Subject: Arc welding robot arm for our rented cells

We run welding cells in small metal shops and charge by the hour. The machines stay ours, and so do the repair bills. We need a floor-mounted, six-axis arc welding robot arm with a hollow wrist, 400 a year. We aim at a factory cost of €9,000 for the arm without its cabinet.

It must carry 6 kg at the flange, with the load's centre up to 80 mm in front of it and 60 mm off its axis, and reach 1,420 mm to the wrist centre. Our wire feeder (15 kg) and a full reel (20 kg) must ride on the arm. The torch cable, up to 38 mm thick, must run inside the wrist and forearm so that it can't snag on the work. Welding current is up to 300 A.

The arm should turn through at least 300° on its foot and tilt the torch 100° either way from straight. A quarter turn at full reach and full load may take 1.2 s. It should come back to a point within ±0.1 mm.

It bolts to our 340 mm square floor plates with four M16 anchors on a 240 mm square. Torches fit a 62 h7 spigot with eight M4 holes on a 56 mm circle and one 4 mm pin on a 54 mm circle, midway between two of them. Our cabinets supply 200 V AC servo drives and 24 V DC for brakes.

The shops are full of spatter and grinding dust. When power fails the arm must stay where it is, and it must still know its position after a weekend unplugged.

Our vans have a small crane, so the arm may weigh no more than 180 kg. One technician with hand tools should be able to change any motor within an hour, on site, with the arm still bolted down.

# The design

**What the brief asks of each joint**

1. *Load case.* The worst case is the arm stretched level with torch and feeder. I estimate the links at 22 kg (upper arm), 18 kg (elbow), 10.5 kg (forearm) and 3 kg (wrist). About the shoulder, J2, that gives 60 N × 1.46 m + 30 × 1.3 + 105 × 1.05 + 180 × 0.70 + 150 × 0.65 + 220 × 0.27 = about 520 N m.

2. *Link lengths.* J2 stands 150 mm ahead of J1. The upper arm is 590 mm, and the forearm runs 655 mm along a line 182 mm above J3. Stretched: 150 + 590 + √(655² + 182²) = 1,420 mm.

**Getting cables through a turning base**

3. *Hollow J1.* A solid reducer with its motor on the axis is simpler, but all cables would wrap round the outside. I use a hollow cycloidal reducer with a fixed tube of 50 mm bore. The motor stands 96 mm to one side and drives through 32:96 teeth, 109.7:1 in all. The cables twist over 0.55 m, about 305° per metre at 168°.

4. *Foot.* It is 300 × 284 mm, inside the 340 mm plate. The static overturning moment is about 630 N m, or 2.6 kN shared by two anchors.

**A one-sided arm**

5. *Layout.* An upper arm that forks round the elbow needs a second bearing at each end and blocks the motors. A single arm on one side leaves the J2 and J3 motors open on the other. The price is torsion: 525 N hangs about 150 mm beside the arm, 79 N m. So the arm is a closed box with 7 mm side walls between its two cable windows.

6. *Iron up to the elbow, aluminium beyond.* The upper arm adds only 59 of the 520 N m, so ductile iron's stiffness is worth its weight. The forearm casting weighs about 5 kg in A356. In iron it would add 8 kg at 1.05 m, and J2 would need about 600 N m, over its 570.

7. *Feeder and reel.* The feeder sits on the elbow, directly behind the hollow J4, so the torch cable runs straight in. The reel goes on the turret, where J2 doesn't lift it.

**A wrist with a hole through it**

8. *Wrist motors in the forearm.* Motors behind the elbow would need nested shafts round the 50 mm cable tube. Two 0.6 kg motors lie across the forearm instead, above the cable, with a belt down each side of the fork.

9. *J6.* Its drive must turn a corner and leave the centre free: belt 16:72, bevels 15:30, then 17 teeth on a hollow gear of 83, 43.9:1. The narrowest bore is 44 mm.

**Torque: needed against given**

| Axis | Needed | Available |
|---|---|---|
| J1 | about 380 N m (66 kg m² × 5.7 rad/s²), plus about 50 for the rotor | 660 peak |
| J2 | 520 N m | 570 at 5 rpm, 412 at 15 rpm; motor 7.2 × 104 × 0.8 = 599 |
| J3 | about 150 N m | 200 |
| J4 | 14 N m | 39 |
| J5 | 14 N m | 16 |
| J6 | 60 N × 0.06 m = 3.6 N m | 6 |

10. *Reducers.* J1 to J3 are cycloidal, J4 and J5 strain wave, all bought with their main bearings. A crossed roller bearing of 60 × 90 × 13 carries the tool flange.

11. *Motors.* J1 and J2 share one 1.5 kW type, J5 and J6 one 100 W type. That is four types for six joints, for price and for the van's stock. Each has a brake and an absolute encoder. A lithium cell in the pedestal (not drawn yet) keeps the encoders counting.

12. *Joints.* A pilot centres each reducer joint; where a dowel clocks it, that is a diamond pin, so the two don't fight.

**Current, leads and dirt**

13. One latching connector takes power, brakes and encoders. A separate insulated terminal feeds a 50 mm² welding cable, 6 A/mm² at 300 A.

14. The harness ends in a block of eight sockets in the elbow. Four leads to the wrist motors coil round the J4 neck like a clock spring.

15. Contact seals on the J5-axis bearings keep dust and grease off the belts. O-rings and lip seals close the grease rooms.

**Making, at 400 a year**

- *Sand castings:* pedestal (grey iron), turret and upper arm (ductile iron), elbow, forearm, wrist housing and the forearm's side covers (A356). Patterns suit the cost aim; die-casting tools would be spread over too few arms. Most cast walls get 1.5° draft, and most milled faces 2.5 mm of stock.
- *Turned:* flanges, tubes, trunnion and bearing parts. Gears are also hobbed and induction hardened.
- *Laser-cut sheet:* plates, brackets and guards, with no tooling. Bends have an inside radius of one thickness.
- *Bought:* motors, reducers, belts, bevels, bearings, seals, connectors.

**Assembly**

1. Bolt the base flange and tube to the pedestal. Fit the J1 reducer in the turret, lower it over the tube and screw it from below.
2. Fit the J2 and J3 reducers to the upper arm and hang it on the turret. Add the J2 and J1 motors.
3. Add the elbow and its motors.
4. Join J4 reducer, neck and forearm, wind on the wrist leads and slide the whole into the elbow.
5. Build the wrist, raise it into the fork, and add the J5 reducer and trunnion.
6. Fit wrist motors and belts, lay the harness, set the zeros and close the covers.

**Service**

The J1 motor lifts out upward, and J2 and J3 come out sideways. J4 comes forward past the forearm, turned a quarter, once the torch cable is unplugged and the feeder, rear plate, belt and pulley are off. The wrist motors sit behind covers with eight screws each. Prop the arm before removing a J2 or J3 motor, and the torch before a J4, J5 or J6 motor, because the brake leaves with it. The J1 to J3 motors also open a grease room, which must be topped up.

**Check against the brief**

- Payload 6 kg and load offset: missed at J1, because an emergency stop at full reach overloads its bearing. Torque is met at J1, J3 and J4. At J5 and J6, 14 of 16 and 3.6 of 6 N m leave out the torch cable's stiffness, which must be measured and added. At J2, 520 of 570 N m is too close on estimated masses: links and cables must be weighed before release. Even then it holds only up to about 5 rpm (0.7 m/s at full reach) continuously; in faster work at full stretch the controller must slow J2 when its mean torque passes what the reducer bears at that speed, 412 N m at 15 rpm, a function still to be made.
- Reach 1,420 mm: met.
- Feeder 15 kg, reel 20 kg: both have their place. Two M8 threads take the reel's 200 N, but its bracket isn't in the model yet. The feeder is missed at J1 like the payload, because it puts 150 N × 0.80 m = 120 N m on the same bearing in that emergency stop; at J2 it is under the same limit.
- Torch cable 38 mm: passes the 44 mm bore and lies between the arms of the fork. That it can't snag is missed, because the fork is open below, and near the wrist above too. A guard must close its underside as far forward as the wrist's swing and the cable's bow under an upturned torch, both still to be worked out, allow. Snagging where the fork stays open is to be tested, as is bending life.
- 300 A: 350 A terminal, 400 A feeder socket. The 50 mm² cable bears only about 285 A without pauses, and less in its hose: I need your duty cycle, or it must be thicker. Heating to be tested.
- Turn 300°: met, 336°, but the cables must be chosen for their 305° of twist per metre and tested. Tilt 100°: met, 120°.
- Quarter turn in 1.2 s: met by calculation, 90/164 + 0.5 = 1.05 s, to be redone for the new J1 reducer.
- ±0.1 mm: to be tested. J6 has an estimated 3 arcmin of play.
- Floor plate, anchors, torch mount, cabinet supply: met in size, with a 300 × 284 mm foot, 18 mm holes on 240 mm, a 62 h7 spigot, M4 on 56 mm, a pin hole on 54 mm, 200 V motors and 24 V brakes. The anchors' pull in an emergency stop is still to be worked out.
- Spatter and dust: to be tested.
- Holding and position memory: brakes on all six axes (J2's needs 520/104 = 5 N m, to be confirmed by its maker), battery-backed encoders; holding at full stretch and a weekend unplugged are to be tested.
- Mass 180 kg: the estimate of 160 kg leaves 20 kg for the new J1 reducer, stops, fork guard, reel bracket and lifting frame; the first arm will be weighed with all of them.
- Motor change within an hour: all reachable with the arm bolted down; time to be tested.
- €9,000: not costed; quotes are needed before release. Shared motors, sand castings and untooled sheet serve it.

**Weak spots**

- The J1 bearing sees an estimated 915 of its 980 N m in fast moves, and an emergency stop at full reach exceeds that. J1 needs a reducer whose bearing also bears that stop, to be chosen once its moment is worked out; it may cost and weigh more, and the turret and base flange must be changed to fit it.
- The hard stops at J1 to J3 aren't proven for the drives' peak torque or for a full-speed overrun, so they are inspected after one. They must be resized to stop the loaded arm at full speed, and tested; longer buffers may cost some range, of which J1 can spare 36°. J4 to J6 have none, so the controller needs travel limits that stop them before leads or the torch cable tear.
- J5 motion also turns J6, one degree in 9.8, which the controller corrects.
- The slung arm's centre of mass lies above the lifting eyes, so it needs a steadying strap. A strap can be forgotten: a lifting frame on the eyes' four threads must put the hooks above that centre, at a height to be worked out.

The model that follows still lacks the new J1 reducer, stops, lifting frame, fork guard, reel bracket and encoder cell. I won't release it without all six.

design.py (build123d, millimetres) builds the pieces and their assembly, and ends with product, the parts list, where each made piece names the folder of its shop programs. Its other words: bodies: what moves as one, the first standing still; joins: how the copies of a body hold; joints: a tree, each at 0 in the pose drawn; couples: gears, screws, belts and cables; cables: drawn only; order: each copy with the way it comes from, and how far; show: about six seconds of the product at work; stands: false if it is held, hung or bolted down; mounted: what a wall, door or bench holds; carries: the load of its use; yearly: how many are made in a year; spec: the ratings, loads, sizes and flows of such a product; drives: what moves each axis; tools: tool points with their payload; unit: two parts of one bought reducer or screw. Part 1 of 5:

FILE: design.py
"""Six-axis hollow-wrist arc welding robot, 1,420 mm reach, 6 kg payload."""

import functools
import math
from typing import NamedTuple

from build123d import *


# ---------------------------------------------------------------- axes
J2_X, J2_Z = 150, 495  # shoulder axis, ahead of J1 and above the floor
ARM = 590  # J2 to J3
OFFSET = 182  # J3 to the J4 line
FORE = 655  # along the J4 line to the wrist centre
HAND = 110  # wrist centre to the tool flange
ARM_TILT = 62.5

SHOULDER = Pos(J2_X, 0, J2_Z) * Rot(0, -ARM_TILT, 0)  # upper arm: z along it, x to its front
ELBOW = Pos((SHOULDER * Pos(0, 0, ARM)).position)
FOREARM = ELBOW * Pos(0, 0, OFFSET)
WRIST = FOREARM * Pos(FORE, 0, 0)

DRAFT = 1.5  # on all castings
STOCK = 2.5  # on their machined faces
FIT = 0.03  # a pilot is so much under its bore
TIGHT = 0.008  # interference of a pressed bearing ring
LEAD = 0.5  # lead-in chamfer of seats and pilots
PITCH = {3: 0.5, 4: 0.7, 5: 0.8, 6: 1, 8: 1.25, 10: 1.5, 12: 1.75}
CLEAR = {3: 3.4, 4: 4.5, 5: 5.5, 6: 6.6, 8: 9, 10: 11}
HEAD = {3: 5.5, 4: 7, 5: 8.5, 6: 10, 8: 13, 10: 16, 12: 18}
SOCKET = {3: 2.5, 4: 3, 5: 4, 6: 5, 8: 6, 10: 8, 12: 10}
SINK_D, SINK_H = 6.72, 1.86  # head of ISO 10642 M3
CORD, CORD_DEPTH, CORD_WIDTH = 2, 1.5, 3  # O-rings and their grooves: 25% squeeze, 70% fill
DOWEL, DOWEL_DEPTH, SLIP = 5, 8, 0.02  # a dowel clocks each bolted joint: it is pressed into one side, and the other is reamed so much wider
# The pilot centres each of these joints, so its dowel is a diamond pin, pressed in with its two lands square to the radius.
DIAMOND = {DOWEL: (8, 8, 1.2), 3: (6, 3, 0.8)}  # by diameter: shank, head and land
DIAMOND_OVER, DIAMOND_UNDER, DIAMOND_FLANK = 0.014, 0.05, 30  # the shank is so much over size, and the head so much under
UP = (Align.CENTER, Align.CENTER, Align.MIN)


# ---------------------------------------------------------------- sketches and features
def polar(r, angle, centre=(0, 0)):
    return centre[0] + r * math.cos(math.radians(angle)), centre[1] + r * math.sin(math.radians(angle))


def ring(d, count, start=0, centre=(0, 0)):
    """A bolt circle."""
    return [polar(d / 2, start + 360 * k / count, centre) for k in range(count)]


def grid(us, vs):
    return [(u, v) for u in us for v in vs]


def box(u0, v0, u1, v1, r=0):
    return [(u0, v0, r), (u1, v0, r), (u1, v1, r), (u0, v1, r)]


def disc(d, centre=(0, 0)):
    return box(centre[0] - d / 2, centre[1] - d / 2, centre[0] + d / 2, centre[1] + d / 2, d / 2)


def square(side, r=0):
    return box(-side / 2, -side / 2, side / 2, side / 2, r)


def hexagon(flats, start=0):
    return ring(flats / math.cos(math.pi / 6), 6, start)


def mirrored(half, index=1):
    """An outline from its half: the other half has that coordinate negated."""
    flip = lambda p: tuple(-v if i == index else v for i, v in enumerate(p))
    return [*half, *[flip(p) for p in reversed(half) if p[index]]]


def turned(points, angle, centre=(0, 0)):
    c, s = math.cos(math.radians(angle)), math.sin(math.radians(angle))
    return [(centre[0] + p[0] * c - p[1] * s, centre[1] + p[0] * s + p[1] * c, *p[2:]) for p in points]


def bends(points):
    """Each corner (u, v, radius) of a closed outline, with its two directions and its turn (+ where it is convex)."""
    spots = [Vector(p[0], p[1]) for p in points]
    sense = math.copysign(1, sum(a.cross(b).Z for a, b in zip(spots, spots[1:] + spots[:1])))
    for p, before, here, after in zip(points, spots[-1:] + spots[:-1], spots, spots[1:] + spots[:1]):
        a, b = (here - before).normalized(), (after - here).normalized()
        yield here, p[2] if len(p) > 2 else 0, a, b, sense * math.atan2(a.cross(b).Z, a.dot(b)), sense


def inset(points, by):
    """The outline moved inward."""
    out = []
    for here, r, a, b, turn, sense in bends(points):
        p = here + Vector(0, 0, sense).cross(a + b).normalized() * (by / math.cos(turn / 2))
        out.append((p.X, p.Y, max(r - math.copysign(1, turn) * by, 1) if r else 0))
    return out


def outline(points):
    """The face within corners (u, v) or (u, v, radius)."""
    arcs = []
    for here, r, a, b, turn, _ in bends(points):
        reach = r * math.tan(abs(turn) / 2)
        middle = here + (b - a).normalized() * (r / math.cos(turn / 2) - r) if reach > 1e-6 else None
        arcs.append((here - a * reach, middle, here + b * reach))
    edges = []
    for (start, middle, end), following in zip(arcs, arcs[1:] + arcs[:1]):
        if middle is not None:
            edges.append(Edge.make_three_point_arc(start, middle, end))
        if (following[0] - end).length > 1e-6:
            edges.append(Edge.make_line(end, following[0]))
    return Face(Wire(edges))


def spot(axis, at, p):
    """The point at that level of the axis; p gives the other two coordinates in their order."""
    rest = list(p[:2])
    rest.insert("xyz".index(axis[-1]), at)
    return Vector(*rest)


def way(axis):
    return spot(axis, -1 if axis[0] == "-" else 1, (0, 0))


def across(axis, at):
    """The sketch plane at that level of the axis."""
    return {"x": Plane.YZ.offset(at), "y": Plane.XZ.offset(-at), "z": Plane.XY.offset(at)}[axis[-1]]


def facing(axis, at, p=(0, 0)):
    """The place of a part whose z points along the axis."""
    return Location(Plane(spot(axis, at, p), x_dir=across(axis, at).x_dir, z_dir=way(axis)))


def skin(axis, *sections):
    """A ruled loft through (level, outline) sections."""
    return Solid.make_loft([(across(axis, at) * outline(points)).outer_wire() for at, points in sections], ruled=True)


def prism(axis, points, start, end):
    return Solid.extrude(across(axis, start) * outline(points), way(axis[-1]) * (end - start))


def drafted(axis, points, start, end, edge=0, draft=DRAFT):
    """The outline at start, drawn in by its draft up to end, where the edge is rounded."""
    solid = skin(axis, (start, points), (end, inset(points, abs(end - start) * math.tan(math.radians(draft)))))
    far = min(solid.faces(), key=lambda f: abs(f.center().dot(way(axis[-1])) - end))
    return solid.fillet(edge, far.edges()) if edge else solid


def parted(points, y0, y1, edge=0):
    """A cast body from y0 to y1, with its outline on the parting plane y = 0."""
    return drafted("y", points, 0, y0, edge).fuse(drafted("y", points, 0, y1, edge))


def rod(axis, d, start, end, centre=(0, 0), d_end=None):
    plane = Plane(spot(axis, start, centre), x_dir=across(axis, 0).x_dir, z_dir=way(axis[-1]) * (end - start))
    return Solid.make_cone(d / 2, d_end / 2, abs(end - start), plane) if d_end else Solid.make_cylinder(d / 2, abs(end - start), plane)


def boss(axis, d, start, end, centre):
    """A round cast boss that narrows toward its end."""
    return rod(axis, d + 2 * abs(end - start) * math.tan(math.radians(2 * DRAFT)), start, end, centre, d)


def lathe(profile, place=Location()):
    """The solid of revolution of corners (radius, z) or (radius, z, fillet)."""
    return place * Solid.revolve(Plane.XZ * outline(profile), 360, Axis.Z)


class Flat(NamedTuple):
    """A milled face that looks along up: all within its outline is cut away from top down to level."""
    up: str
    level: float
    top: float
    points: list
    hole: list = None  # where there is no metal to begin with

    def solids(self):
        return [prism(self.up, self.points, self.level, self.top)]


class Holes(NamedTuple):
    """Holes in the face at level, which looks along up.
    kind: drill, tap (blind), tap through, ream, counter (flat floor), seat (H7, with a lead-in), sink (countersunk to its mouth),
    groove (for an O-ring of bore d)."""
    kind: str
    up: str
    level: float
    at: list
    d: float
    depth: float
    cored: float = 0  # diameter of the hole that is there before
    mouth: float = 0

    def solids(self):
        r, deep = self.d / 2, -self.depth
        if self.kind == "groove":
            return [place * lathe(box(r, deep, r + CORD_WIDTH, 1)) for place in self.places()]
        wall = [(r, 0), (r, deep)]
        if self.kind == "tap":
            core = (self.d - PITCH[self.d]) / 2
            wall += [(core, deep), (core, deep - 2 * PITCH[self.d])]
        if self.kind == "ream":
            wall += [(r - 0.1, deep), (r - 0.1, deep - 0.6)]
        if self.kind == "seat":
            wall[:1] = [(r + LEAD, 0), (r, -LEAD)]
        if self.kind == "sink":
            wall[:1] = [(self.mouth / 2, 0), (r, r - self.mouth / 2)]
        point = 0.6 * wall[-1][0] * (self.kind == "ream")  # of the drill
        tool = lathe([(0, 1), (wall[0][0], 1), *wall[wall[0][0] == wall[1][0]:], (0, wall[-1][1] - point)])
        return [place * tool for place in self.places()]

    def places(self, rise=0):
        """Where a screw sits whose head bears so far above the face."""
        return [facing(self.up, self.level, p) * Pos(0, 0, rise) for p in self.at]

    def threads(self):
        return [{"male": False, "d": self.d, "pitch": PITCH[self.d], "from": list(p.position), "to": list(p.position - way(self.up) * self.depth)}
                for p in self.places() if self.kind.startswith("tap")]


def motor_groove(bore, up, level, at):
    """The groove for the O-ring of that bore under a motor's flange."""
    return Holes("groove", up, level, [at], bore - 0.2, CORD_DEPTH)


def dowel_holes(up, level, at, d=DOWEL + SLIP, depth=DOWEL_DEPTH + 1):
    return Holes("ream", up, level, at, d, depth)


def dowel_seats(up, level, at, d=DOWEL, depth=DOWEL_DEPTH):
    """The dowel holes of a bought unit."""
    return Holes("counter", up, level, at, d, depth)


def machine(features):
    """Cuts the features from the part being built."""
    for feature in features:
        add(feature.solids(), mode=Mode.SUBTRACT, clean=False)


# ---------------------------------------------------------------- bought drives
class Servo(NamedTuple):
    """An AC servo motor with brake and absolute encoder; the flange, pilot and shaft are those of its standard frame."""
    frame: float
    length: float
    cap: float
    cap_length: float
    flange: float
    pilot: float
    pilot_length: float
    bolts: float
    screw: int
    shaft: float
    shaft_length: float
    shoulder: float
    key: float


LARGE = Servo(130, 148, 70, 36, 12, 110, 6, 145, 8, 22, 57, 12, 6)  # J1 and J2
MEDIUM = Servo(80, 108, 56, 22, 8, 70, 3, 90, 5, 19, 35, 5, 6)  # J3
SMALL = Servo(60, 86, 50, 22, 7, 50, 3, 70, 4, 14, 30, 4, 0)  # J4
TINY = Servo(40, 92, 38, 18, 5, 30, 2.5, 46, 4, 8, 25, 3, 0)  # J5 and J6
LARGE_RING, MEDIUM_RING = LARGE.pilot, MEDIUM.pilot + 4  # bores of the O-rings under the flanges


class Cycloidal(NamedTuple):
    """A cycloidal reducer with its main bearings; levels count from the face of its flange that lies on the arm."""
    flange: float
    thick: float
    bolts: float
    count: int
    screw: int
    body: float
    back: float
    carrier: float
    face: float
    spigot: float
    carrier_bolts: float
    carrier_screw: int
    sleeve: float
    ratio: float


J2_UNIT = Cycloidal(159, 18, 146, 16, 6, 132, 24, 116, 38, 56, 84, 10, 34, 105)
J3_UNIT = Cycloidal(133, 18, 122, 12, 5, 112, 22, 96, 39, 38, 52, 8, 30, 107.66)
CARRIER_SCREWS, CARRIER_DOWELS, SPIGOT = 8, (-45, 45), 4


# ---------------------------------------------------------------- pedestal
FOOT_X, FOOT_L, FOOT_W, FOOT_H = -18, 300, 284, 25
ANCHORS, ANCHOR_D = 240, 18
PLINTH, PLINTH_TOP = 5, 33  # the step round the column
PEDESTAL_TOP, PEDESTAL_BACK, PEDESTAL_SIDE = 245, -132, 107
PEDESTAL_WALL = 8
PEDESTAL_LOW = mirrored([(122, 62, 22), (68, 120, 22), (-66, 120, 22), (-127, 78, 16)])
PEDESTAL_HIGH = mirrored([(114, 49, 22), (49, 114, 22), (-49, 114, 22), (-114, 49, 16)])
BASE_BORE = 150
PANEL = mirrored([(102, 82, 6), (102, 212, 6), (87, 228, 6)], 0)  # the connector plate
WINDOW = box(-87, 91, 87, 212, 6)  # behind the connector plate
TIE_LUG, TIE_LUG_Z = box(82, -22, 125, 22, 6), 14.5  # inside the front wall, for the bracket of the cables

BASE_SCREWS = Holes("tap", "+z", PEDESTAL_TOP, ring(218, 8, 22.5), 6, 14)
STOP_SCREWS = Holes("tap", "+z", PEDESTAL_TOP, grid([134], [-33, 33]), 8, 14)
PANEL_SCREWS = Holes("tap", "-x", PEDESTAL_BACK, grid([-95, 95], [92, 149, 206]), 4, 9)
ANCHOR_HOLES = Holes("sink", "+z", FOOT_H, grid([FOOT_X - ANCHORS / 2, FOOT_X + ANCHORS / 2], [-ANCHORS / 2, ANCHORS / 2]), ANCHOR_D, FOOT_H + 3, mouth=23)  # for M16
BASE_DOWEL = dowel_holes("+z", PEDESTAL_TOP, [(0, 95)], DOWEL)
LUG_SCREWS = Holes("tap", "-z", TIE_LUG_Z, grid([93], [-11, 11]), 5, 10)
BASE_SEAT = Holes("seat", "+z", PEDESTAL_TOP, [(0, 0)], BASE_BORE, 16, BASE_BORE - 2 * STOCK)
PEDESTAL_CUTS = [
    Flat("-z", 0, -8, box(FOOT_X - 165, -160, FOOT_X + 165, 160, 25), inset(PEDESTAL_LOW, 18)),
    Flat("+z", PEDESTAL_TOP, PEDESTAL_TOP + 8, box(-135, -135, 165, 135, 25), disc(90)), BASE_SCREWS, STOP_SCREWS, BASE_DOWEL,
    Flat("-z", TIE_LUG_Z, TIE_LUG_Z - 4, box(72, -32, 104, 32, 7)), LUG_SCREWS,
    Flat("-x", PEDESTAL_BACK, PEDESTAL_BACK - 8, box(-125, 62, 125, 262, 25), WINDOW), PANEL_SCREWS]


@functools.cache
def pedestal_outside():
    x0, x1, y = FOOT_X - FOOT_L / 2, FOOT_X + FOOT_L / 2, FOOT_W / 2
    foot = [(x1, y - 14, 8), (x1 - 14, y, 8), (FOOT_X + 76, y, 8), (FOOT_X + 64, y - 10, 8),
            (FOOT_X - 64, y - 10, 8), (FOOT_X - 76, y, 8), (x0 + 14, y, 8), (x0, y - 14, 8), (x0, 80, 8), (x0 + 28, 56, 8)]
    back, top = PEDESTAL_BACK - STOCK, PEDESTAL_TOP + STOCK
    with BuildPart() as body:
        add(drafted("z", mirrored(foot), -STOCK, FOOT_H, 3))
        add(skin("z", (10, PEDESTAL_LOW), (top, PEDESTAL_HIGH)))
        add(drafted("z", inset(PEDESTAL_LOW, -PLINTH), 10, PLINTH_TOP, 2))
        bevels = prism("x", mirrored([(PEDESTAL_SIDE + 1, 60), (PEDESTAL_SIDE + 1, 212, 6), (79, 243)], 0), -150, 0)
        add(parted([(back, 104, 8), (-120, 76, 8), (-30, 76, 8), (-30, 241, 8), (back, 241, 8)], -PEDESTAL_SIDE, PEDESTAL_SIDE, 4) & bevels)  # connector box
        add(prism("x", inset(PANEL, -1), back - 0.5, -100))  # seat of the connector plate
        add(parted([(100, 175, 6), (115, 196, 30), (146, 230, 8), (146, top + 1.5, 6), (100, top + 1.5, 6)], -46, 46, 3))  # lug for the J1 stop
    return body.part


@functools.cache
def pedestal_room():
    """The hollow, with its ways out through the foot, the top and the back."""
    low, high = inset(PEDESTAL_LOW, PEDESTAL_WALL), inset(PEDESTAL_HIGH, PEDESTAL_WALL)
    with BuildPart() as room:
        add(skin("z", (-40, inset(low, 8)), (10, inset(low, 8)), (30, inset(low, 1)), (205, inset(high, -2)), (PEDESTAL_TOP - 15, inset(high, 14))))
        add(rod("z", BASE_BORE - 2 * STOCK, 200, PEDESTAL_TOP + 40))
        add(prism("x", WINDOW, PEDESTAL_BACK - 40, -60))
        add(prism("z", TIE_LUG, TIE_LUG_Z - STOCK, TIE_LUG_Z + 16), mode=Mode.SUBTRACT)
    return room.part


def make_pedestal():
    with BuildPart() as pedestal:
        add(pedestal_outside())
        add(pedestal_room(), mode=Mode.SUBTRACT)
        machine([*PEDESTAL_CUTS, BASE_SEAT, ANCHOR_HOLES])
    return pedestal.part


# ---------------------------------------------------------------- turret
SKIRT_Z, SKIRT_D, DECK_D, DECK_TOP = 261, 206, 236, 374
J1_FACE, J1_SEAT, J1_FLANGE, J1_BODY, J1_BOLTS = 268, 310, 181, 156, 169  # hollow cycloidal reducer
J1_MODULE, J1_PINION, J1_GEAR, J1_RATIO = 1.5, 32, 96, 36.57
J1_MOTOR = (0, J1_MODULE * (J1_PINION + J1_GEAR) / 2)
J1_MOTOR_Z = 415
TUBE_D, TUBE_BORE, TUBE_SEAL, TUBE_TOP = 55, 50, 68, 384  # cable tube and its lip seal
J2 = (J2_X, J2_Z)
J2_FLANGE_Y, J2_MOTOR_Y, J2_FLOOR_Y = -88, 8, -28
J2_FACE_Y = J2_FLANGE_Y + J2_UNIT.face
EYE_Y, EYES = 132, grid([-42, 42], [328])
POST_X, POST_TOP, PAD_TOP = -136, 376, 594
DOG_HALF, CHEEKS, CHEEKS_TOP = 15, 7, 344  # the J1 dog lies in a slot between two cheeks, which take its blow
J1_MARK, J1_MARK_R = 225, SKIRT_D / 2 - 0.5  # flat for the zero scale
SHOULDER_WALL = [(124, 290, 12), (188, 385, 60), (228, 458, 40), (228, 534, 30), (188, 575, 30), (112, 575, 30), (70, 532, 30), (50, 400, 12), (50, 330, 12),
                 (84, 290, 12)]

J1_CASE_SCREWS = Holes("tap", "-z", J1_SEAT, ring(J1_BOLTS, 12, 15), 6, 12)
J1_CASE_DOWEL = dowel_holes("-z", J1_SEAT, [(J1_BOLTS / 2, 0)])
J1_MOTOR_SCREWS = Holes("tap", "+z", J1_MOTOR_Z, ring(LARGE.bolts, 4, 45, J1_MOTOR), 8, 16)
J2_MOTOR_SCREWS = Holes("tap", "+y", J2_MOTOR_Y, ring(LARGE.bolts, 4, 45, J2), 8, 16)
J2_CARRIER_SCREWS = Holes("drill", "+y", J2_FLOOR_Y, ring(J2_UNIT.carrier_bolts, CARRIER_SCREWS, 22.5, J2), CLEAR[J2_UNIT.carrier_screw],
                          J2_FLOOR_Y - J2_FACE_Y + STOCK)
J2_CARRIER_DOWELS = dowel_holes("-y", J2_FACE_Y, [polar(J2_UNIT.carrier_bolts / 2, a, J2) for a in CARRIER_DOWELS])
EYE_HOLES = [Holes("tap", "-y", -EYE_Y, EYES, 10, 20), Holes("tap", "+y", EYE_Y, EYES, 10, 20)]
REEL_HOLES = Holes("tap through", "+z", POST_TOP, grid([-124], [-45, 45]), 8, 16)  # for the bracket of a wire reel
REEL_PILOTS = Holes("drill", "+z", POST_TOP + 4, REEL_HOLES.at, 6.8, 56)
TOOLING_HOLES = Holes("drill", "-z", 304, [(112, 34), (134, 34), (156, 34), (134, 56)], 8, 75)  # hold the casting on the mill and drain the gusset
GUSSET_MOUTH = box(100, 24, 178, 88, 10)  # under the J2 motor
BRACKET_SCREWS = Holes("tap", "+z", J1_MOTOR_Z, grid([-41], [-35, -15]), 5, 10)
DOG_SCREWS = Holes("tap", "-x", POST_X, grid([0], [316, 338]), 8, 15)
ZERO_SCREWS = Holes("tap", "+z", PAD_TOP, grid([J2_X - 9, J2_X + 9], [-38]), 4, 8)
J2_STOPS = Holes("tap", "-y", J2_FACE_Y, [polar(92, a, J2) for a in (-81, 181)], 12, 19)
PAD_HOLE = Holes("tap", "+z", 584, [(108, -10)], 8, 10)  # for a cable clip
TURRET_PLUGS = [Holes("tap", "+x", 226, [(-19, J2_Z - 6)], 10, 10), Holes("tap", "-y", -EYE_Y, [(0, 344)], 10, 10)]
J1_VENT = Holes("tap", "+z", J1_MOTOR_Z, [(-52, 14)], 10, 10)  # where the old grease leaves
J1_VENT_WAY = J1_VENT._replace(kind="drill", d=6, depth=58)
J1_MOTOR_GROOVE, J2_MOTOR_GROOVE = motor_groove(LARGE_RING, "+z", J1_MOTOR_Z, J1_MOTOR), motor_groove(LARGE_RING, "+y", J2_MOTOR_Y, J2)
TURRET_CUTS = [
    Flat("-z", SKIRT_Z, SKIRT_Z - 6, disc(SKIRT_D + 20), disc(184)),
    Holes("counter", "-z", J1_SEAT - 6, [(0, 0)], J1_FLANGE + 3, 6, J1_BODY - 2 * STOCK),
    Holes("seat", "-z", J1_SEAT, [(0, 0)], J1_BODY, 19, J1_BODY - 2 * STOCK), J1_CASE_SCREWS, J1_CASE_DOWEL,
    Flat("+z", J1_MOTOR_Z, J1_MOTOR_Z + 7.5, box(-84, 24, 84, 178, 11), disc(LARGE.pilot - 8, J1_MOTOR)),
    Flat("+z", J1_MOTOR_Z, J1_MOTOR_Z + 7.5, box(-84, -58, 42, 48, 11)), BRACKET_SCREWS,
    Holes("seat", "+z", J1_MOTOR_Z, [J1_MOTOR], LARGE.pilot, 9, LARGE.pilot - 2 * STOCK), J1_MOTOR_SCREWS, J1_MOTOR_GROOVE,
    Holes("counter", "+z", J1_MOTOR_Z, [(0, 0)], TUBE_SEAL + 2, J1_MOTOR_Z - TUBE_TOP, TUBE_D + 3),
    Holes("seat", "+z", TUBE_TOP, [(0, 0)], TUBE_SEAL, 8, TUBE_D + 3),
    Flat("+z", PAD_TOP, PAD_TOP + 6, box(112, -62, 188, 12, 11)), ZERO_SCREWS,
    Flat("+y", J2_MOTOR_Y, J2_MOTOR_Y + 6, box(J2_X - 68, J2_Z - 68, J2_X + 92, J2_Z + 92, 11), disc(LARGE.pilot - 8, J2)),
    Holes("seat", "+y", J2_MOTOR_Y, [J2], LARGE.pilot, J2_MOTOR_Y - J2_FLOOR_Y, LARGE.pilot - 2 * STOCK),
    Holes("counter", "+y", J2_FLOOR_Y + 3, [J2], LARGE.pilot - 4, 3, J2_UNIT.spigot - 2 * STOCK), J2_CARRIER_SCREWS, J2_MOTOR_SCREWS, J2_MOTOR_GROOVE,
    Flat("+y", EYE_Y, EYE_Y + 6, box(-72, 300, 72, 344, 11)), EYE_HOLES[1],
    Flat("-y", J2_FACE_Y, J2_FACE_Y - 6, box(J2_X - 112, J2_Z - 112, J2_X + 74, J2_Z + 68, 40), disc(J2_UNIT.spigot - 8, J2)),
    Holes("seat", "-y", J2_FACE_Y, [J2], J2_UNIT.spigot, J2_FLOOR_Y - J2_FACE_Y + 1, J2_UNIT.spigot - 2 * STOCK), J2_STOPS, J2_CARRIER_DOWELS,
    Flat("-y", -EYE_Y, -EYE_Y - 6, box(-72, 300, 72, 368, 11)), EYE_HOLES[0], TURRET_PLUGS[1],
    Holes("drill", "-y", -EYE_Y, TURRET_PLUGS[1].at, 6, 54),  # grease way
    Flat("-x", POST_X, POST_X - CHEEKS - 2, box(-76, CHEEKS_TOP, 76, 392, 11)), Flat("-x", -84, POST_X, box(-76, POST_TOP, 76, POST_TOP + 23, 11)),
    Flat("-x", POST_X, POST_X - CHEEKS - 2, box(-DOG_HALF - 0.1, 288, DOG_HALF + 0.1, 362, 11)), DOG_SCREWS,
    Holes("counter", "+x", 229, TURRET_PLUGS[0].at, 14, 3), TURRET_PLUGS[0], Holes("drill", "+x", 226, TURRET_PLUGS[0].at, 6, 25)]


@functools.cache
def turret_outside():
    with BuildPart() as body:
        add(lathe([(0, SKIRT_Z - STOCK - 2), (SKIRT_D / 2, SKIRT_Z - STOCK), (SKIRT_D / 2, 302, 8), (DECK_D / 2, 316, 8), (DECK_D / 2, 350, 24), (94, DECK_TOP - 4, 20),
                   (0, DECK_TOP)]))
        add(prism("z", turned(box(J1_MARK_R, -15, 110, 15), J1_MARK), SKIRT_Z - 8, SKIRT_Z + 16), mode=Mode.SUBTRACT)
        add(parted(SHOULDER_WALL, J2_FACE_Y + 2, J2_MOTOR_Y + STOCK, 4))
        add(boss("y", 128, J2_FACE_Y + 6, J2_FACE_Y - STOCK, J2))
        for at in J2_STOPS.at:
            add(boss("y", 26, 0, J2_FACE_Y - STOCK, at))
        add(drafted("y", box(J2_X - 27, 560, J2_X + 27, PAD_TOP + STOCK + 1, 5), 0, J2_FACE_Y - 2, 2))  # pad of the zero plate
        add(drafted("y", box(92, 560, 130, PAD_HOLE.level, 5), 0, -44, 2))
        gusset = drafted("y", [(95, 310, 10), (140, 310, 10), (205, 408, 8), (205, 421, 5), (50, 421, 5), (50, 350, 10)], 0, 112, 3)
        add(gusset & prism("x", [(-1, 300), (40, 310), (120, 414), (120, 430), (-1, 430)], 0, 220))
        tower = drafted("y", box(-72, 304, 72, J1_MOTOR_Z + STOCK + 4, 12), 0, 165, 4)
        add(tower & prism("x", [(-1, 290), (EYE_Y + STOCK, 290), (EYE_Y + STOCK, 346, 8), (170, 398), (170, 430), (-1, 430)], -80, 80))
        add(drafted("y", box(-72, 340, 72, J1_MOTOR_Z + STOCK + 4, 12), 0, -46, 6))
        for at in EYES:
            add(boss("y", 28, -80, -EYE_Y - STOCK, at))
        add(boss("y", 20, -100, -EYE_Y - STOCK, TURRET_PLUGS[1].at[0]))
        back = POST_X - STOCK - 1
        add(parted([(back, 346, 5), (-100, 330, 5), (-70, 345, 5), (-90, POST_TOP + STOCK + 1, 5), (back, POST_TOP + STOCK + 1, 5)], -62, 62, 3))  # pad for the wire reel
        add(parted([(POST_X - CHEEKS, 306, 3), (-98, 294, 5), (-90, 350, 5), (POST_X - CHEEKS, 350, 3)], -27, 27, 3))  # seat of the J1 dog
    return body.part


@functools.cache
def turret_rooms():
    """The room for the J1 reducer and its gears, the hollow of the gusset and the pocket of the J2 motor."""
    seat, pilot = J1_SEAT - STOCK, J1_BODY / 2 - STOCK
    with BuildPart() as gears:
        add(lathe([(0, 215), (94, 215), (94, seat, 3), (pilot, seat), (pilot, 326), (81, 329), (81, 361, 6), ((TUBE_D + 3) / 2, 362, 3), ((TUBE_D + 3) / 2, 450),
                   (0, 450)]))
        add(lathe([(0, 321), (9, 321), (22, 331), (29, 331), (29, 378, 8), (LARGE.pilot / 2 - STOCK, 402, 3), (LARGE.pilot / 2 - STOCK, 450), (0, 450)], Pos(*J1_MOTOR)))
    bore, hole = LARGE.pilot / 2 - STOCK, J2_UNIT.spigot / 2 - STOCK
    with BuildPart() as hollow:
        add(prism("y", [(96, 325, 6), (134, 325, 6), (186, 409, 6), (82, 409, 6), (82, 380, 6), (96, 364, 6)], -40, 110))
        add(prism("x", [(-24, 320), (33, 320), (106, 415), (-24, 415)], 70, 200), mode=Mode.INTERSECT)
        add(prism("z", GUSSET_MOUTH, 402, 440))
    return gears.part, hollow.part, lathe([(0, -85), (hole, -85), (hole, J2_FLOOR_Y + STOCK), (bore, J2_FLOOR_Y + STOCK), (bore, 50), (0, 50)], facing("+y", 0, J2))


def make_turret():
    with BuildPart() as turret:
        add(turret_outside())
        add(turret_rooms(), mode=Mode.SUBTRACT)
        machine([*TURRET_CUTS, TOOLING_HOLES, REEL_PILOTS, REEL_HOLES, PAD_HOLE, J1_VENT, J1_VENT_WAY])
    return turret.part


# ---------------------------------------------------------------- upper arm
J3 = (0, ARM)
J3_FLANGE_Y, ARM_PARTING, ARM_FACE = -105, -117, -187
ARM_WALL = 7
ARM_MIDDLE = -20  # the harness runs behind the line from J2 to J3
ARM_Z = [62, 110, 162, 230, 310, 390, 450, 500, 545]  # where the edges are given
ARM_SIDE = (80, 68, [66, 47, 35, 31, 28, 26, 26, 39, 56], [-82, -83, -84, -84, -83, -82, -80, -77, -73])  # radii at J2 and J3, front edge, rear edge
ARM_RIM = (63, 42, [47, 26, 12, 10, 10, 10, 11, 16, 31], [-62, -59, -56, -55, -55, -55, -55, -52, -47])
ARM_OUTER = [(-130, -85), (ARM_FACE - STOCK, 136), (ARM_FACE - STOCK, 486), (-163, 555), (-158, 665)]  # (y, z)
ARM_INNER = [(J3_FLANGE_Y + STOCK, 665), (J3_FLANGE_Y + STOCK, 515, 60), (-114, 440, 200), (-114, 200, 200), (J2_FLANGE_Y + STOCK, 90, 60), (J2_FLANGE_Y + STOCK, -85)]
ARM_CREASE = [(-121, -85), (-123, 0), (-143, 150), (-143, 470), (-130, 570), (-127, 665)]
ARM_RECESS = [(-57, -57, 57), (57, -57, 57), (57, 14, 57), (24, 98, 30), (2, 132, 3), (-40, 132, 3), (-57, 40, 200)]
ELBOW_RECESS = [(36, ARM + 36, 36), (-36, ARM + 36, 36), (-36, ARM - 6, 36), (-42, 500, 3), (6, 500, 3), (36, ARM - 12, 36)]
ARM_WINDOWS = [box(ARM_MIDDLE - 16, z0, ARM_MIDDLE + 16, z1, 15) for z0, z1 in ((90, 180), (440, 526))]  # between them the arm is a closed box
J3_LUG = [(32, ARM - 74, 6), (32, ARM - 96, 6), (-22, ARM - 96, 60), (*polar(94, 232, J3), 40), (*polar(82, 205.5, J3), 2), (*polar(70, 205.5, J3), 2),
          (*polar(75, 232, J3), 40), (-18, ARM - 74, 50)]  # each end meets a J3 stop screw
J3_LUG_Y, J3_MARK = -86, 85  # the circle on which a pin of 8 passes through the elbow's ear into the lug, with J3 76 degrees down
COVER_ROWS = [150, 310, 470]

J2_CASE_SCREWS = Holes("tap", "+y", J2_FLANGE_Y, ring(J2_UNIT.bolts, J2_UNIT.count, 11.25), 6, 14)
J3_CASE_SCREWS = Holes("tap", "+y", J3_FLANGE_Y, ring(J3_UNIT.bolts, J3_UNIT.count, 15, J3), 5, 14)
J2_CASE_DOWEL, J3_CASE_DOWEL = dowel_holes("+y", J2_FLANGE_Y, [(J2_UNIT.bolts / 2, 0)]), dowel_holes("+y", J3_FLANGE_Y, [(J3_UNIT.bolts / 2, ARM)])
ZERO_HOLES = [Holes("ream", "+z", 97, [(0, -60)], 3, 8), Holes("ream", "+y", J3_LUG_Y, [polar(J3_MARK, -78, J3)], 8, 12)]  # for the pins that set J2 and J3 to zero
LIMIT_HOLES = [Holes("tap", "+y", -83, grid([-28, 4], [107]), 8, 9),
               Holes("tap", "+y", J3_LUG_Y, [polar(J3_MARK - 1, a, J3) for a in (-100, -122)], 8, 12)]  # for stops that narrow the ranges
HARNESS_SCREWS = Holes("tap", "-y", ARM_FACE, grid([ARM_MIDDLE + 23], COVER_ROWS), 4, 8)
CLAMP_SCREWS = Holes("tap", "-y", ARM_FACE, grid([ARM_MIDDLE - 25], COVER_ROWS), 4, 9)
ARM_PLUGS = [Holes("tap through", "-y", -144, [(-43, 0)], 10, 16), Holes("tap through", "-y", -159, [(-30, ARM - 16)], 10, 16)]
ARM_CUTS = [
    Flat("+y", J2_FLANGE_Y, J2_FLANGE_Y + 6, disc(J2_UNIT.flange + 5), disc(J2_UNIT.body - 8)),
    Holes("seat", "+y", J2_FLANGE_Y, [(0, 0)], J2_UNIT.body, J2_UNIT.back + 1, J2_UNIT.body - 2 * STOCK), J2_CASE_SCREWS, J2_CASE_DOWEL,
    Flat("+y", J3_FLANGE_Y, J3_FLANGE_Y + 6, disc(J3_UNIT.flange + 5, J3), disc(J3_UNIT.body - 8, J3)),
    Holes("seat", "+y", J3_FLANGE_Y, [J3], J3_UNIT.body, J3_UNIT.back + 1, J3_UNIT.body - 2 * STOCK), J3_CASE_SCREWS, J3_CASE_DOWEL,
    Flat("-y", ARM_FACE, ARM_FACE - 5, box(-72, 105, 36, 515, 25)), HARNESS_SCREWS, CLAMP_SCREWS]
PLUG_SEATS = [Holes("counter", "-y", h.level - 8, h.at, 14, 8) for h in ARM_PLUGS]


def level(profile, z):
    """The y of a profile (y, z) at that z."""
    (y0, z0), (y1, z1) = next(((a, b) for a, b in zip(profile, profile[1:]) if z <= b[1]), profile[-2:])
    return y0 + (y1 - y0) * (z - z0) / (z1 - z0)


def arm_edge(sizes, less=0):
    """Points (x, z) round the arm: shoulder, front edge, elbow, rear edge."""
    r2, r3, front, rear = sizes
    return [*[polar(r2 - less, a) for a in range(180, 381, 25)], *[(x - less, z) for x, z in zip(front, ARM_Z)],
            *[polar(r3 - less, a, J3) for a in range(-12, 181, 24)], *[(x + less, z) for x, z in zip(rear, ARM_Z)][::-1]]


def arm_loft(wall):
    """The arm's sides and bevels, and its two faces, so far inside its skin."""
    curves = [(arm_edge(ARM_SIDE, wall + 1.2), lambda z: -78), (arm_edge(ARM_SIDE, wall), lambda z: ARM_PARTING),
              (arm_edge(ARM_SIDE, wall + 0.8), lambda z: level(ARM_CREASE, z)), (arm_edge(ARM_RIM, wall), lambda z: level(ARM_OUTER, z) - 5),
              (arm_edge(ARM_RIM, wall + 3), lambda z: -215)]
    wires = []
    for points, y in curves:
        p = [Vector(x, y(z), z) for x, z in points]
        p += p[:2]
        along = lambda k: ((p[k + 1] - p[k]).normalized() + (p[k] - p[k - 1 if k else -3]).normalized()).normalized()
        seams = [0, 7, 13, 19, 26, 30, len(points)]
        wires.append(Wire([Edge.make_spline(p[a:b + 1], [along(a), along(b)]) for a, b in zip(seams, seams[1:])]))
    return Solid.make_loft(wires, ruled=True) & prism("x", inset(ARM_OUTER + ARM_INNER, wall * 1.4), -90, 90)


def under_face(depth):
    """All that lies deeper than that under the arm's outer face."""
    return prism("x", [*[(y + depth, z) for y, z in ARM_OUTER], (0, 665), (0, -85)], -90, 90)


@functools.cache
def arm_outside():
    with BuildPart() as body:
        add(arm_loft(0))
        on = lambda profile, play: [e for e in body.edges() if e.geom_type != GeomType.LINE and all(abs((e @ t).Y - level(profile, (e @ t).Z)) < play
                for t in (0, 0.3, 0.6, 1))]
        fillet(on(ARM_CREASE, 1.9), 12)
        fillet(on(ARM_OUTER, 0.05), 4)
        fillet([e for e in body.edges() if e.geom_type != GeomType.LINE and e.bounding_box().min.Y > -112], 2)
        add(drafted("y", ARM_RECESS, -128, -200, draft=-4) - under_face(6), mode=Mode.SUBTRACT)
        add(drafted("y", ELBOW_RECESS, -150, -200, draft=-3) - under_face(2.5), mode=Mode.SUBTRACT)
        add(drafted("y", disc(50, J3), -156, -165, 2, 10))
        add(drafted("y", box(-16, 83.5, 16, 97, 5), -100, -55, 2))  # lug that meets the J2 stop screws
        add(drafted("y", J3_LUG, ARM_PARTING, J3_LUG_Y, 1))
        add(drafted("y", box(-40, 94, 15.5, 119, 10), -104, LIMIT_HOLES[0].level, 2))
        add([drafted("y", box(x - 10, 124, x + 10, 154, 9.5), -120, -93, 2, 3) for x in (-66, 2)])  # cast pads
        add([drafted("y", disc(20, at), -120, -104, 2, 3) for at in grid([-60, 10], [ARM - 128])])
    return body.part


@functools.cache
def arm_rooms():
    """The way of the harness, and the grease rooms behind the two reducers."""
    with BuildPart() as way:
        add(arm_loft(ARM_WALL) & prism("y", box(-90, 92, 90, 514), -200, -80))
        add(prism("y", box(-90, 135, 90, 485), -200, ARM_FACE + 15), mode=Mode.SUBTRACT)  # metal for the cover's screws
        add([drafted("y", window, -150, -225, draft=-0.5) for window in ARM_WINDOWS])
    rooms = [way.part]
    for unit, y, at in ((J2_UNIT, J2_FLANGE_Y, (0, 0)), (J3_UNIT, J3_FLANGE_Y, J3)):
        r = unit.body / 2 - STOCK
        room = lathe([(0, 25), (r, 25), (r, -unit.back - 3), (r - 14, -75), (0, -75)], facing("+y", y, at))
        rooms.append(room & under_face(17 if unit is J2_UNIT else 14).fuse(rod("y", 2 * r + 4, 0, y - unit.back - 2, at)))
    return rooms


def make_upper_arm():
    with BuildPart() as arm:
        add(arm_outside())
        add(arm_rooms(), mode=Mode.SUBTRACT)
        machine([*ARM_CUTS, *PLUG_SEATS, *ARM_PLUGS, *ZERO_HOLES, *LIMIT_HOLES])
    return arm.part


# ---------------------------------------------------------------- elbow
J4 = (0, OFFSET)
ELBOW_BACK, ELBOW_FRONT, ELBOW_SIDE, ELBOW_FAR, BOX_FRONT, SHELF_Z = 66, 204, -82, 44, 166, 67
J3_FACE_Y, J3_MOTOR_Y, J3_FLOOR_Y = J3_FLANGE_Y + J3_UNIT.face, -8, -50
BELT_FLOOR, J4_SEAT, J4_FLANGE, J4_BODY, J4_BOLTS, J4_RATIO = 98, 106, 142, 118, 130, 50  # strain wave unit
BARREL_BORE, BARREL_DEPTH = 152, 48  # bored smooth for the coil of the wrist leads and the J4 seal
NECK_BOLTS = ring(J4_BOLTS, 12, 15)  # each neck screw and its driver pass through a plain hole in the reducer's flange
WING_ANGLE, WING_HALF = -13.5, 37
J4_TEETH, J5_TEETH, J6_TEETH = (28, 50, 85), (20, 32, 242), (16, 72, 290)  # motor pulley, driven pulley, belt


def centres(teeth, pitch):
    """The distance between two pulleys that a belt of so many teeth asks for."""
    r1, r2 = (n * pitch / (2 * math.pi) for n in teeth[:2])
    c = teeth[2] * pitch / 2
    for _ in range(20):
        a = math.asin((r1 - r2) / c)
        c = (teeth[2] * pitch - r1 * (math.pi + 2 * a) - r2 * (math.pi - 2 * a)) / (2 * math.cos(a))
    return c


J4_CENTRES = centres(J4_TEETH, 5)
J4_MOTOR = polar(J4_CENTRES, WING_ANGLE, J4)
BARREL_REAR = [(y, OFFSET + z, *r) for y, z, *r in mirrored([(0, 86.5), (46, 85, 14), (97, 31, 20), (97, -31, 20), (46, -85, 14), (0, -86.5)], 0)]
BARREL_FRONT = [(y, OFFSET + z, *r) for y, z, *r in mirrored([(0, 88.5), (36, 87.5, 70), (87.5, 36, 70), (87.5, -36, 70), (36, -87.5, 70), (0, -88.5)], 0)]
WING = [(0, 100), *turned([(J4_CENTRES + WING_HALF, -WING_HALF, 12), (J4_CENTRES + WING_HALF, WING_HALF, 12), (60, WING_HALF + 6)], WING_ANGLE, J4), (0, 230)]
BOX_SLOPE = 18  # of the box's underside
BOX_LOW = (83, 10)
BOX_UNDER = Pos(BOX_LOW[0], 0, BOX_LOW[1]) * Rot(0, -BOX_SLOPE, 0) * Rot(180, 0, 0) * Pos(0, 0, -1.5)  # x along the underside, z out of it
HARNESS_ENTRY, ENTRY_BORE, ENTRY_BOLTS = (121, 60), 34, 47
EAR, EAR_Y = [(64, 12, 3), (66, -15, 8), (96, -15, 11), (101, 21, 3)], (-64, -78)  # for the pin that sets J3 to zero
J4_MARK_Y = (-89.5, -85.5)  # pads for the zero scales on the elbow and on the forearm
SIDE_PLATE = [(136, 145, 4), (202, 145, 4), (202, 108, 4), (166, 108, 3), (164, 101, 3), (136, 101, 4)]
GLAND_PLATE = [(72, 16, 4), (162, 44, 4), (162, 98, 4), (72, 98, 4)]

J4_CASE_SCREWS = Holes("drill", "-x", BELT_FLOOR, ring(J4_BOLTS, 12, 15 + WING_ANGLE, J4), CLEAR[5], 12)
J4_CASE_DOWEL = dowel_holes("-x", BELT_FLOOR, [polar(J4_BOLTS / 2, 203.5, J4)], depth=J4_SEAT + STOCK + 1 - BELT_FLOOR)
J4_MOTOR_SCREWS = Holes("drill", "-x", BELT_FLOOR, ring(SMALL.bolts, 4, 45 + WING_ANGLE, J4_MOTOR), 6.5, 12)  # wide, to tension the belt
REAR_SCREWS = Holes("tap", "-x", ELBOW_BACK, [(-43, 260), (43, 260), (-90, 209), (-90, 155), (-43, 104), (43, 104), (78, 224)], 4, 8)
J3_MOTOR_SCREWS = Holes("tap", "+y", J3_MOTOR_Y, ring(MEDIUM.bolts, 4, 45), 5, 14)
J3_CARRIER_SCREWS = Holes("drill", "+y", J3_FLOOR_Y, ring(J3_UNIT.carrier_bolts, CARRIER_SCREWS, 22.5), CLEAR[J3_UNIT.carrier_screw],
                          J3_FLOOR_Y - J3_FACE_Y + STOCK)
J3_CARRIER_DOWELS = dowel_holes("-y", J3_FACE_Y, [polar(J3_UNIT.carrier_bolts / 2, a) for a in CARRIER_DOWELS])
J3_MOTOR_GROOVE = motor_groove(MEDIUM_RING, "+y", J3_MOTOR_Y, (0, 0))
J3_VENT = Holes("tap", "-x", -59, [(-30, 0)], 10, 10)  # where the old grease leaves
J3_VENT_WAY = J3_VENT._replace(kind="drill", d=6, depth=26)
J3_STOPS = Holes("tap", "-y", ELBOW_SIDE, [polar(83, 19), polar(78, 46)], 12, 19)
EAR_HOLE = Holes("ream", "-y", EAR_Y[1], [polar(J3_MARK, -2)], 8, EAR_Y[0] - EAR_Y[1] + 1)
SIDE_SCREWS = Holes("tap", "-y", ELBOW_SIDE, [(141, 140), (197, 140), (197, 113), (141, 106)], 4, 8)
ENTRY_SCREWS = Holes("tap", "-y", ELBOW_SIDE, ring(ENTRY_BOLTS, 4, 0, HARNESS_ENTRY), 4, 8)
GLAND_SCREWS = Holes("tap", "+y", ELBOW_FAR, [(77, 24), (157, 48), (157, 93), (77, 93)], 4, 8)
GUARD_SCREWS = Holes("tap through", "+x", BOX_FRONT, grid([16], [50, 87]), 4, 10)
FEEDER_HOLES = [Holes("tap through", "+z", SHELF_Z, grid([-54], [-38, 38]), 6, 16), Holes("tap", "+z", OFFSET + 90, grid([88], [-30, 30]), 6, 6)]
UNDER_SCREWS = Holes("tap", "+z", 0, grid([12, 76], [-36, 30]), 4, 6)
UNDER_CUTS = [Flat("+z", 0, 3, box(4, -56, 98, 44, 7)), UNDER_SCREWS]

ELBOW_CUTS = [
    Flat("-x", ELBOW_BACK, ELBOW_BACK - 7, box(-110, 88, 170, 285, 11), disc(140, J4)),
    Holes("counter", "-x", BELT_FLOOR - 4, [J4], 144, 4, J4_BODY - 2 * STOCK),
    Flat("-x", BELT_FLOOR, BELT_FLOOR - 4, turned(box(50, -31.5, J4_CENTRES + 31.5, 31.5, 7), WING_ANGLE, J4)),
    Holes("counter", "-x", BELT_FLOOR, [J4_MOTOR], SMALL.pilot + 3, 12, 44), J4_CASE_SCREWS, J4_CASE_DOWEL, J4_MOTOR_SCREWS, REAR_SCREWS,
    Flat("+x", ELBOW_FRONT, ELBOW_FRONT + 7, disc(200, J4), disc(140, J4)), Holes("seat", "+x", ELBOW_FRONT, [J4], BARREL_BORE, BARREL_DEPTH, BARREL_BORE - 2 * STOCK),
    Holes("counter", "+x", J4_SEAT + 4, [J4], J4_FLANGE + 2, 4, J4_BODY - 2 * STOCK),
    Holes("seat", "+x", J4_SEAT, [J4], J4_BODY, 12, J4_BODY - 2 * STOCK),
    Flat("+x", J4_SEAT, J4_SEAT + 6, turned(box(J4_CENTRES - 31.5, -44, J4_CENTRES + 50, 44, 11), WING_ANGLE, J4)),
    Flat("+x", BOX_FRONT, BOX_FRONT + 6, box(-2, 28, 60, 94, 7)), GUARD_SCREWS,
    Flat("+y", J3_MOTOR_Y, 8, box(-42, -42, 42, 42, 7), disc(MEDIUM.pilot - 8)),
    Holes("seat", "+y", J3_MOTOR_Y, [(0, 0)], MEDIUM.pilot, J3_MOTOR_Y - J3_FLOOR_Y, MEDIUM.pilot - 2 * STOCK),
    Holes("counter", "+y", J3_FLOOR_Y + 3, [(0, 0)], MEDIUM.pilot - 4, 3, J3_UNIT.spigot - 2 * STOCK), J3_CARRIER_SCREWS, J3_MOTOR_SCREWS, J3_MOTOR_GROOVE,
    Flat("+y", ELBOW_FAR, ELBOW_FAR + 7, [(66, -8, 11), (186, 24, 11), (186, 100, 11), (66, 100, 11)]), GLAND_SCREWS,
    Flat("-y", J3_FACE_Y, ELBOW_SIDE, disc(J3_UNIT.body + 6), disc(J3_UNIT.spigot - 8)), J3_CARRIER_DOWELS,
    Holes("seat", "-y", J3_FACE_Y, [(0, 0)], J3_UNIT.spigot, J3_FLOOR_Y - J3_FACE_Y + 1, J3_UNIT.spigot - 2 * STOCK),
    Flat("-y", ELBOW_SIDE, ELBOW_SIDE - 12, box(134, 94, 215, 147, 7)), SIDE_SCREWS,
    Holes("counter", "-y", ELBOW_SIDE - 4, [HARNESS_ENTRY], 62, 4, ENTRY_BORE), ENTRY_SCREWS, Holes("counter", "-y", ELBOW_SIDE - 4, J3_STOPS.at, 30, 4), J3_STOPS,
    Flat("+z", SHELF_Z, SHELF_Z + 6, box(-80, -62, -36, 62, 7)), Flat("+z", OFFSET + 90, OFFSET + 96, box(62, -55, 116, 55, 7)), *FEEDER_HOLES]


@functools.cache
def elbow_outside():
    back, front, low = ELBOW_BACK - STOCK, ELBOW_FRONT + STOCK, polar(90, BOX_SLOPE, BOX_LOW)[1]
    with BuildPart() as body:
        add(skin("x", (back - 3, BARREL_REAR), (front + 3, BARREL_FRONT)))
        add(prism("x", turned(box(J4_CENTRES - 32, -60, 200, 60), WING_ANGLE, J4), J4_SEAT + 1, 220), mode=Mode.SUBTRACT)  # room for the J4 motor
        add(prism("x", WING, back - 3, J4_SEAT + STOCK + 3) - prism("z", [(J4_SEAT + STOCK + 3.5, 0), (J4_SEAT + STOCK - 1, 170), (130, 170), (130, 0)], 80, 250))
        add(prism("z", mirrored([(back - 2, 0), (back + 1.5, 170), (front - 1.5, 170), (front + 2, 0)]), 80, 290), mode=Mode.INTERSECT)
        neck = [(68, 160, 6), (68, 66, 6), (40, 40, 6), (62, 3, 6), (*BOX_LOW, 0), (BOX_FRONT + STOCK + 1, low, 6), (BOX_FRONT + STOCK + 1, 102, 6), (202, 104, 6),
                (202, 160, 6)]
        add(parted(neck, -79, ELBOW_FAR + STOCK, 3) - prism("z", [(146, -82), (174, -44), (190, -82)], 0, 99))
        add(parted([(66, 60, 10), (71, -14, 10), (44, -52, 30), (-22, -60, 40), (-60, -24, 40), (-60, 34, 30), (-40, 60, 10)], J3_FACE_Y + 4, 4, 4))  # J3 hub
        add(boss("y", 104, -50, J3_FACE_Y - STOCK, (0, 0)))
        add(parted(box(-68, 55, 72, SHELF_Z + STOCK + 1, 5), -50, 50, 2))  # shelf for the wire feeder
        add(parted(box(73, OFFSET + 70, 104, OFFSET + 90 + STOCK + 1, 5), -42, 42, 2))
        add(drafted("y", inset(SIDE_PLATE, -1), -60, ELBOW_SIDE - STOCK))
        add(boss("y", 57, -70, ELBOW_SIDE - STOCK, HARNESS_ENTRY))
        add(drafted("y", EAR, *EAR_Y, 2))
        add(drafted("y", box(ELBOW_FRONT - 12, OFFSET - 11, ELBOW_FRONT + 2, OFFSET + 11, 2), -80, J4_MARK_Y[0]))
        for at in J3_STOPS.at:
            add(boss("y", 22, 0, ELBOW_SIDE - STOCK, at))
    return body.part


@functools.cache
def elbow_rooms():
    """The belt room, the barrel and the box for the plugs, in one core, and the pocket of the J3 motor."""
    floor, r = BELT_FLOOR - STOCK, BARREL_BORE / 2 - STOCK
    with BuildPart() as room:
        add(prism("x", inset(BARREL_REAR, 12), 30, floor))
        add(prism("x", turned(box(40, -32, J4_CENTRES + 32, 32, 7), WING_ANGLE, J4), 31, floor - 0.2))
        add(lathe([(0, 90), (J4_BODY / 2 - STOCK, 90), (J4_BODY / 2 - STOCK, J4_SEAT + STOCK), (r, J4_SEAT + STOCK, 1), (r, 240), (0, 240)], facing("+x", 0, J4)))
        add(rod("x", 44, 90, J4_SEAT + 8, J4_MOTOR))
        add(prism("y", [(82, 20, 6), (158, 44, 6), (158, 94, 6), (96, 94, 6), (96, 50, 10)], -70, 32) - prism("z", [(136, -82), (164, -44), (190, -82)], 0, 99))
        add(prism("y", [(82, 34, 6), (153, 53, 6), (153, 90, 6), (82, 90, 6)], 0, 75))
        add(prism("z", box(128, -56, 156, -14, 8), 85, 140))
        add(prism("y", [(147, 134, 5), (191, 134, 5), (191, 116, 5), (147, 112, 5)], -110, -25))
        add(rod("y", ENTRY_BORE, -110, -60, HARNESS_ENTRY))
        add(BOX_UNDER * prism("z", box(19, -28, 69, 24, 8), -20, 25))
    bore, hole = MEDIUM.pilot / 2 - STOCK, J3_UNIT.spigot / 2 - STOCK
    return room.part, lathe([(0, -95), (hole, -95), (hole, J3_FLOOR_Y + STOCK), (bore, J3_FLOOR_Y + STOCK), (bore, 35), (0, 35)], facing("+y", 0))


def make_elbow_housing():
    with BuildPart() as elbow:
        add(elbow_outside())
        add(elbow_rooms(), mode=Mode.SUBTRACT)
        machine([*ELBOW_CUTS, EAR_HOLE, J3_VENT, J3_VENT_WAY])
        add([BOX_UNDER * s for cut in UNDER_CUTS for s in cut.solids()], mode=Mode.SUBTRACT)
    return elbow.part


# ---------------------------------------------------------------- forearm and its covers
ROOT_X, ROOT_D, FORK_Y, GAP, WEB, NECK_SPIGOT = 205, 172, 76, 42, 48, 68
NEAR_HUB, NEAR_TIP, FAR_HUB, FAR_TIP = -42, -57, 59, 61  # inner faces of the fork at the wrist: as cast, and 3 clear of it
HUB_D, J5_MARK_X = 92, (47, 45)  # pads for the zero scales on the hub and on the wrist
J5_BORE, J5_SEAT, J5_BOLTS = 70, 64, 78  # the same in both fork arms
PLATE_Y, MOTOR_Z = 58, 48  # wrist motors
MOTOR_ROOM = [(252, 35, 4), (268, 26, 4), (440, 26, 4), (464, 42, 4), (464, 58, 4), (358, 70, 4), (268, 70, 3), (252, 56, 4)]  # its roof follows the skin
RAMP_FOOT, RAMP_TOP = 550, {-1: 572, 1: 568}  # the floor of each belt pocket follows the step in the fork
FORK_BOSS = (12, 9)  # the two ends of the cone round each cover screw
J5 = (FORE, 0)
J5_CENTRES, J6_CENTRES = centres(J5_TEETH, 3), centres(J6_TEETH, 3)
J5_MOTOR, J6_MOTOR = [(FORE - math.sqrt(c * c - MOTOR_Z ** 2), MOTOR_Z) for c in (J5_CENTRES, J6_CENTRES)]
SIDE = [(218, 51, 8), (277, 79, 20), (350, 78, 300), (630, 47, 200), (690, 49, 28), (712, 18, 50), (712, -18, 50), (690, -50, 28), (645, -50, 100), (462, -28, 300),
        (238, -56, 10)]
COVER_SCREWS = [(228, 45), (368, 68), (516, 52), (692, 34), (692, -35), (516, -27), (369, -32), (250, -46)]
COVER_WALL, COVER_SEAT, COVER_TOP, COVER_STOCK = 5, 84, 104, 1.5
CROWN = [(205, 88, 93, 91), (370, 88, 101, 98), (470, 86, 103, 97), (600, 82, 101, 94), (725, 78, 95, 88)]  # x, then y at z = 85, 0 and -60
CREASE = [(325, -68), (371, -31), (403, -9), (435, 8), (466, 16), (505, 17), (586, 11), (725, -1)]  # below it the cover falls away
GROOVE_R, GROOVE_DEPTH = 10, 1.3
GROOVES = [((262, -24), (320, 32)), ((286, -24), (350, 42)), ((310, -24), (380, 47))]


def plate_screws(motor):
    return [(motor[0] + x, z) for x, z in ((-14, 13), (14, 13), (0, -6))]


NECK_SCREWS = Holes("tap", "-x", ROOT_X, NECK_BOLTS, 4, 11)
NECK_DOWEL = dowel_holes("-x", ROOT_X, [(J4_BOLTS / 2, 0)], DOWEL)
FORK_SCREWS = [Holes("tap", up, y, COVER_SCREWS, 4, 10) for up, y in (("-y", -FORK_Y), ("+y", FORK_Y))]
PLATE_SCREWS = [Holes("tap", "-y", -PLATE_Y, plate_screws(J5_MOTOR), 4, 10), Holes("tap", "+y", PLATE_Y, plate_screws(J6_MOTOR), 4, 10)]
HUB_SCREWS = [Holes("tap", "-y", -J5_SEAT, ring(J5_BOLTS, 8, 22.5, J5), 3, 7), Holes("tap through", "+y", J5_SEAT, ring(J5_BOLTS, 4, 45, J5), 3, 9)]
LEAD_HOLE, LEAD_HOLE_D = polar(45, 90), 18
FOREARM_CUTS = [Flat("-x", ROOT_X, ROOT_X - 7, disc(200), disc(48)), Holes("seat", "-x", ROOT_X, [(0, 0)], NECK_SPIGOT, 4, 52), NECK_SCREWS,
                NECK_DOWEL, Holes("drill", "-x", ROOT_X, [LEAD_HOLE], LEAD_HOLE_D, 56)]
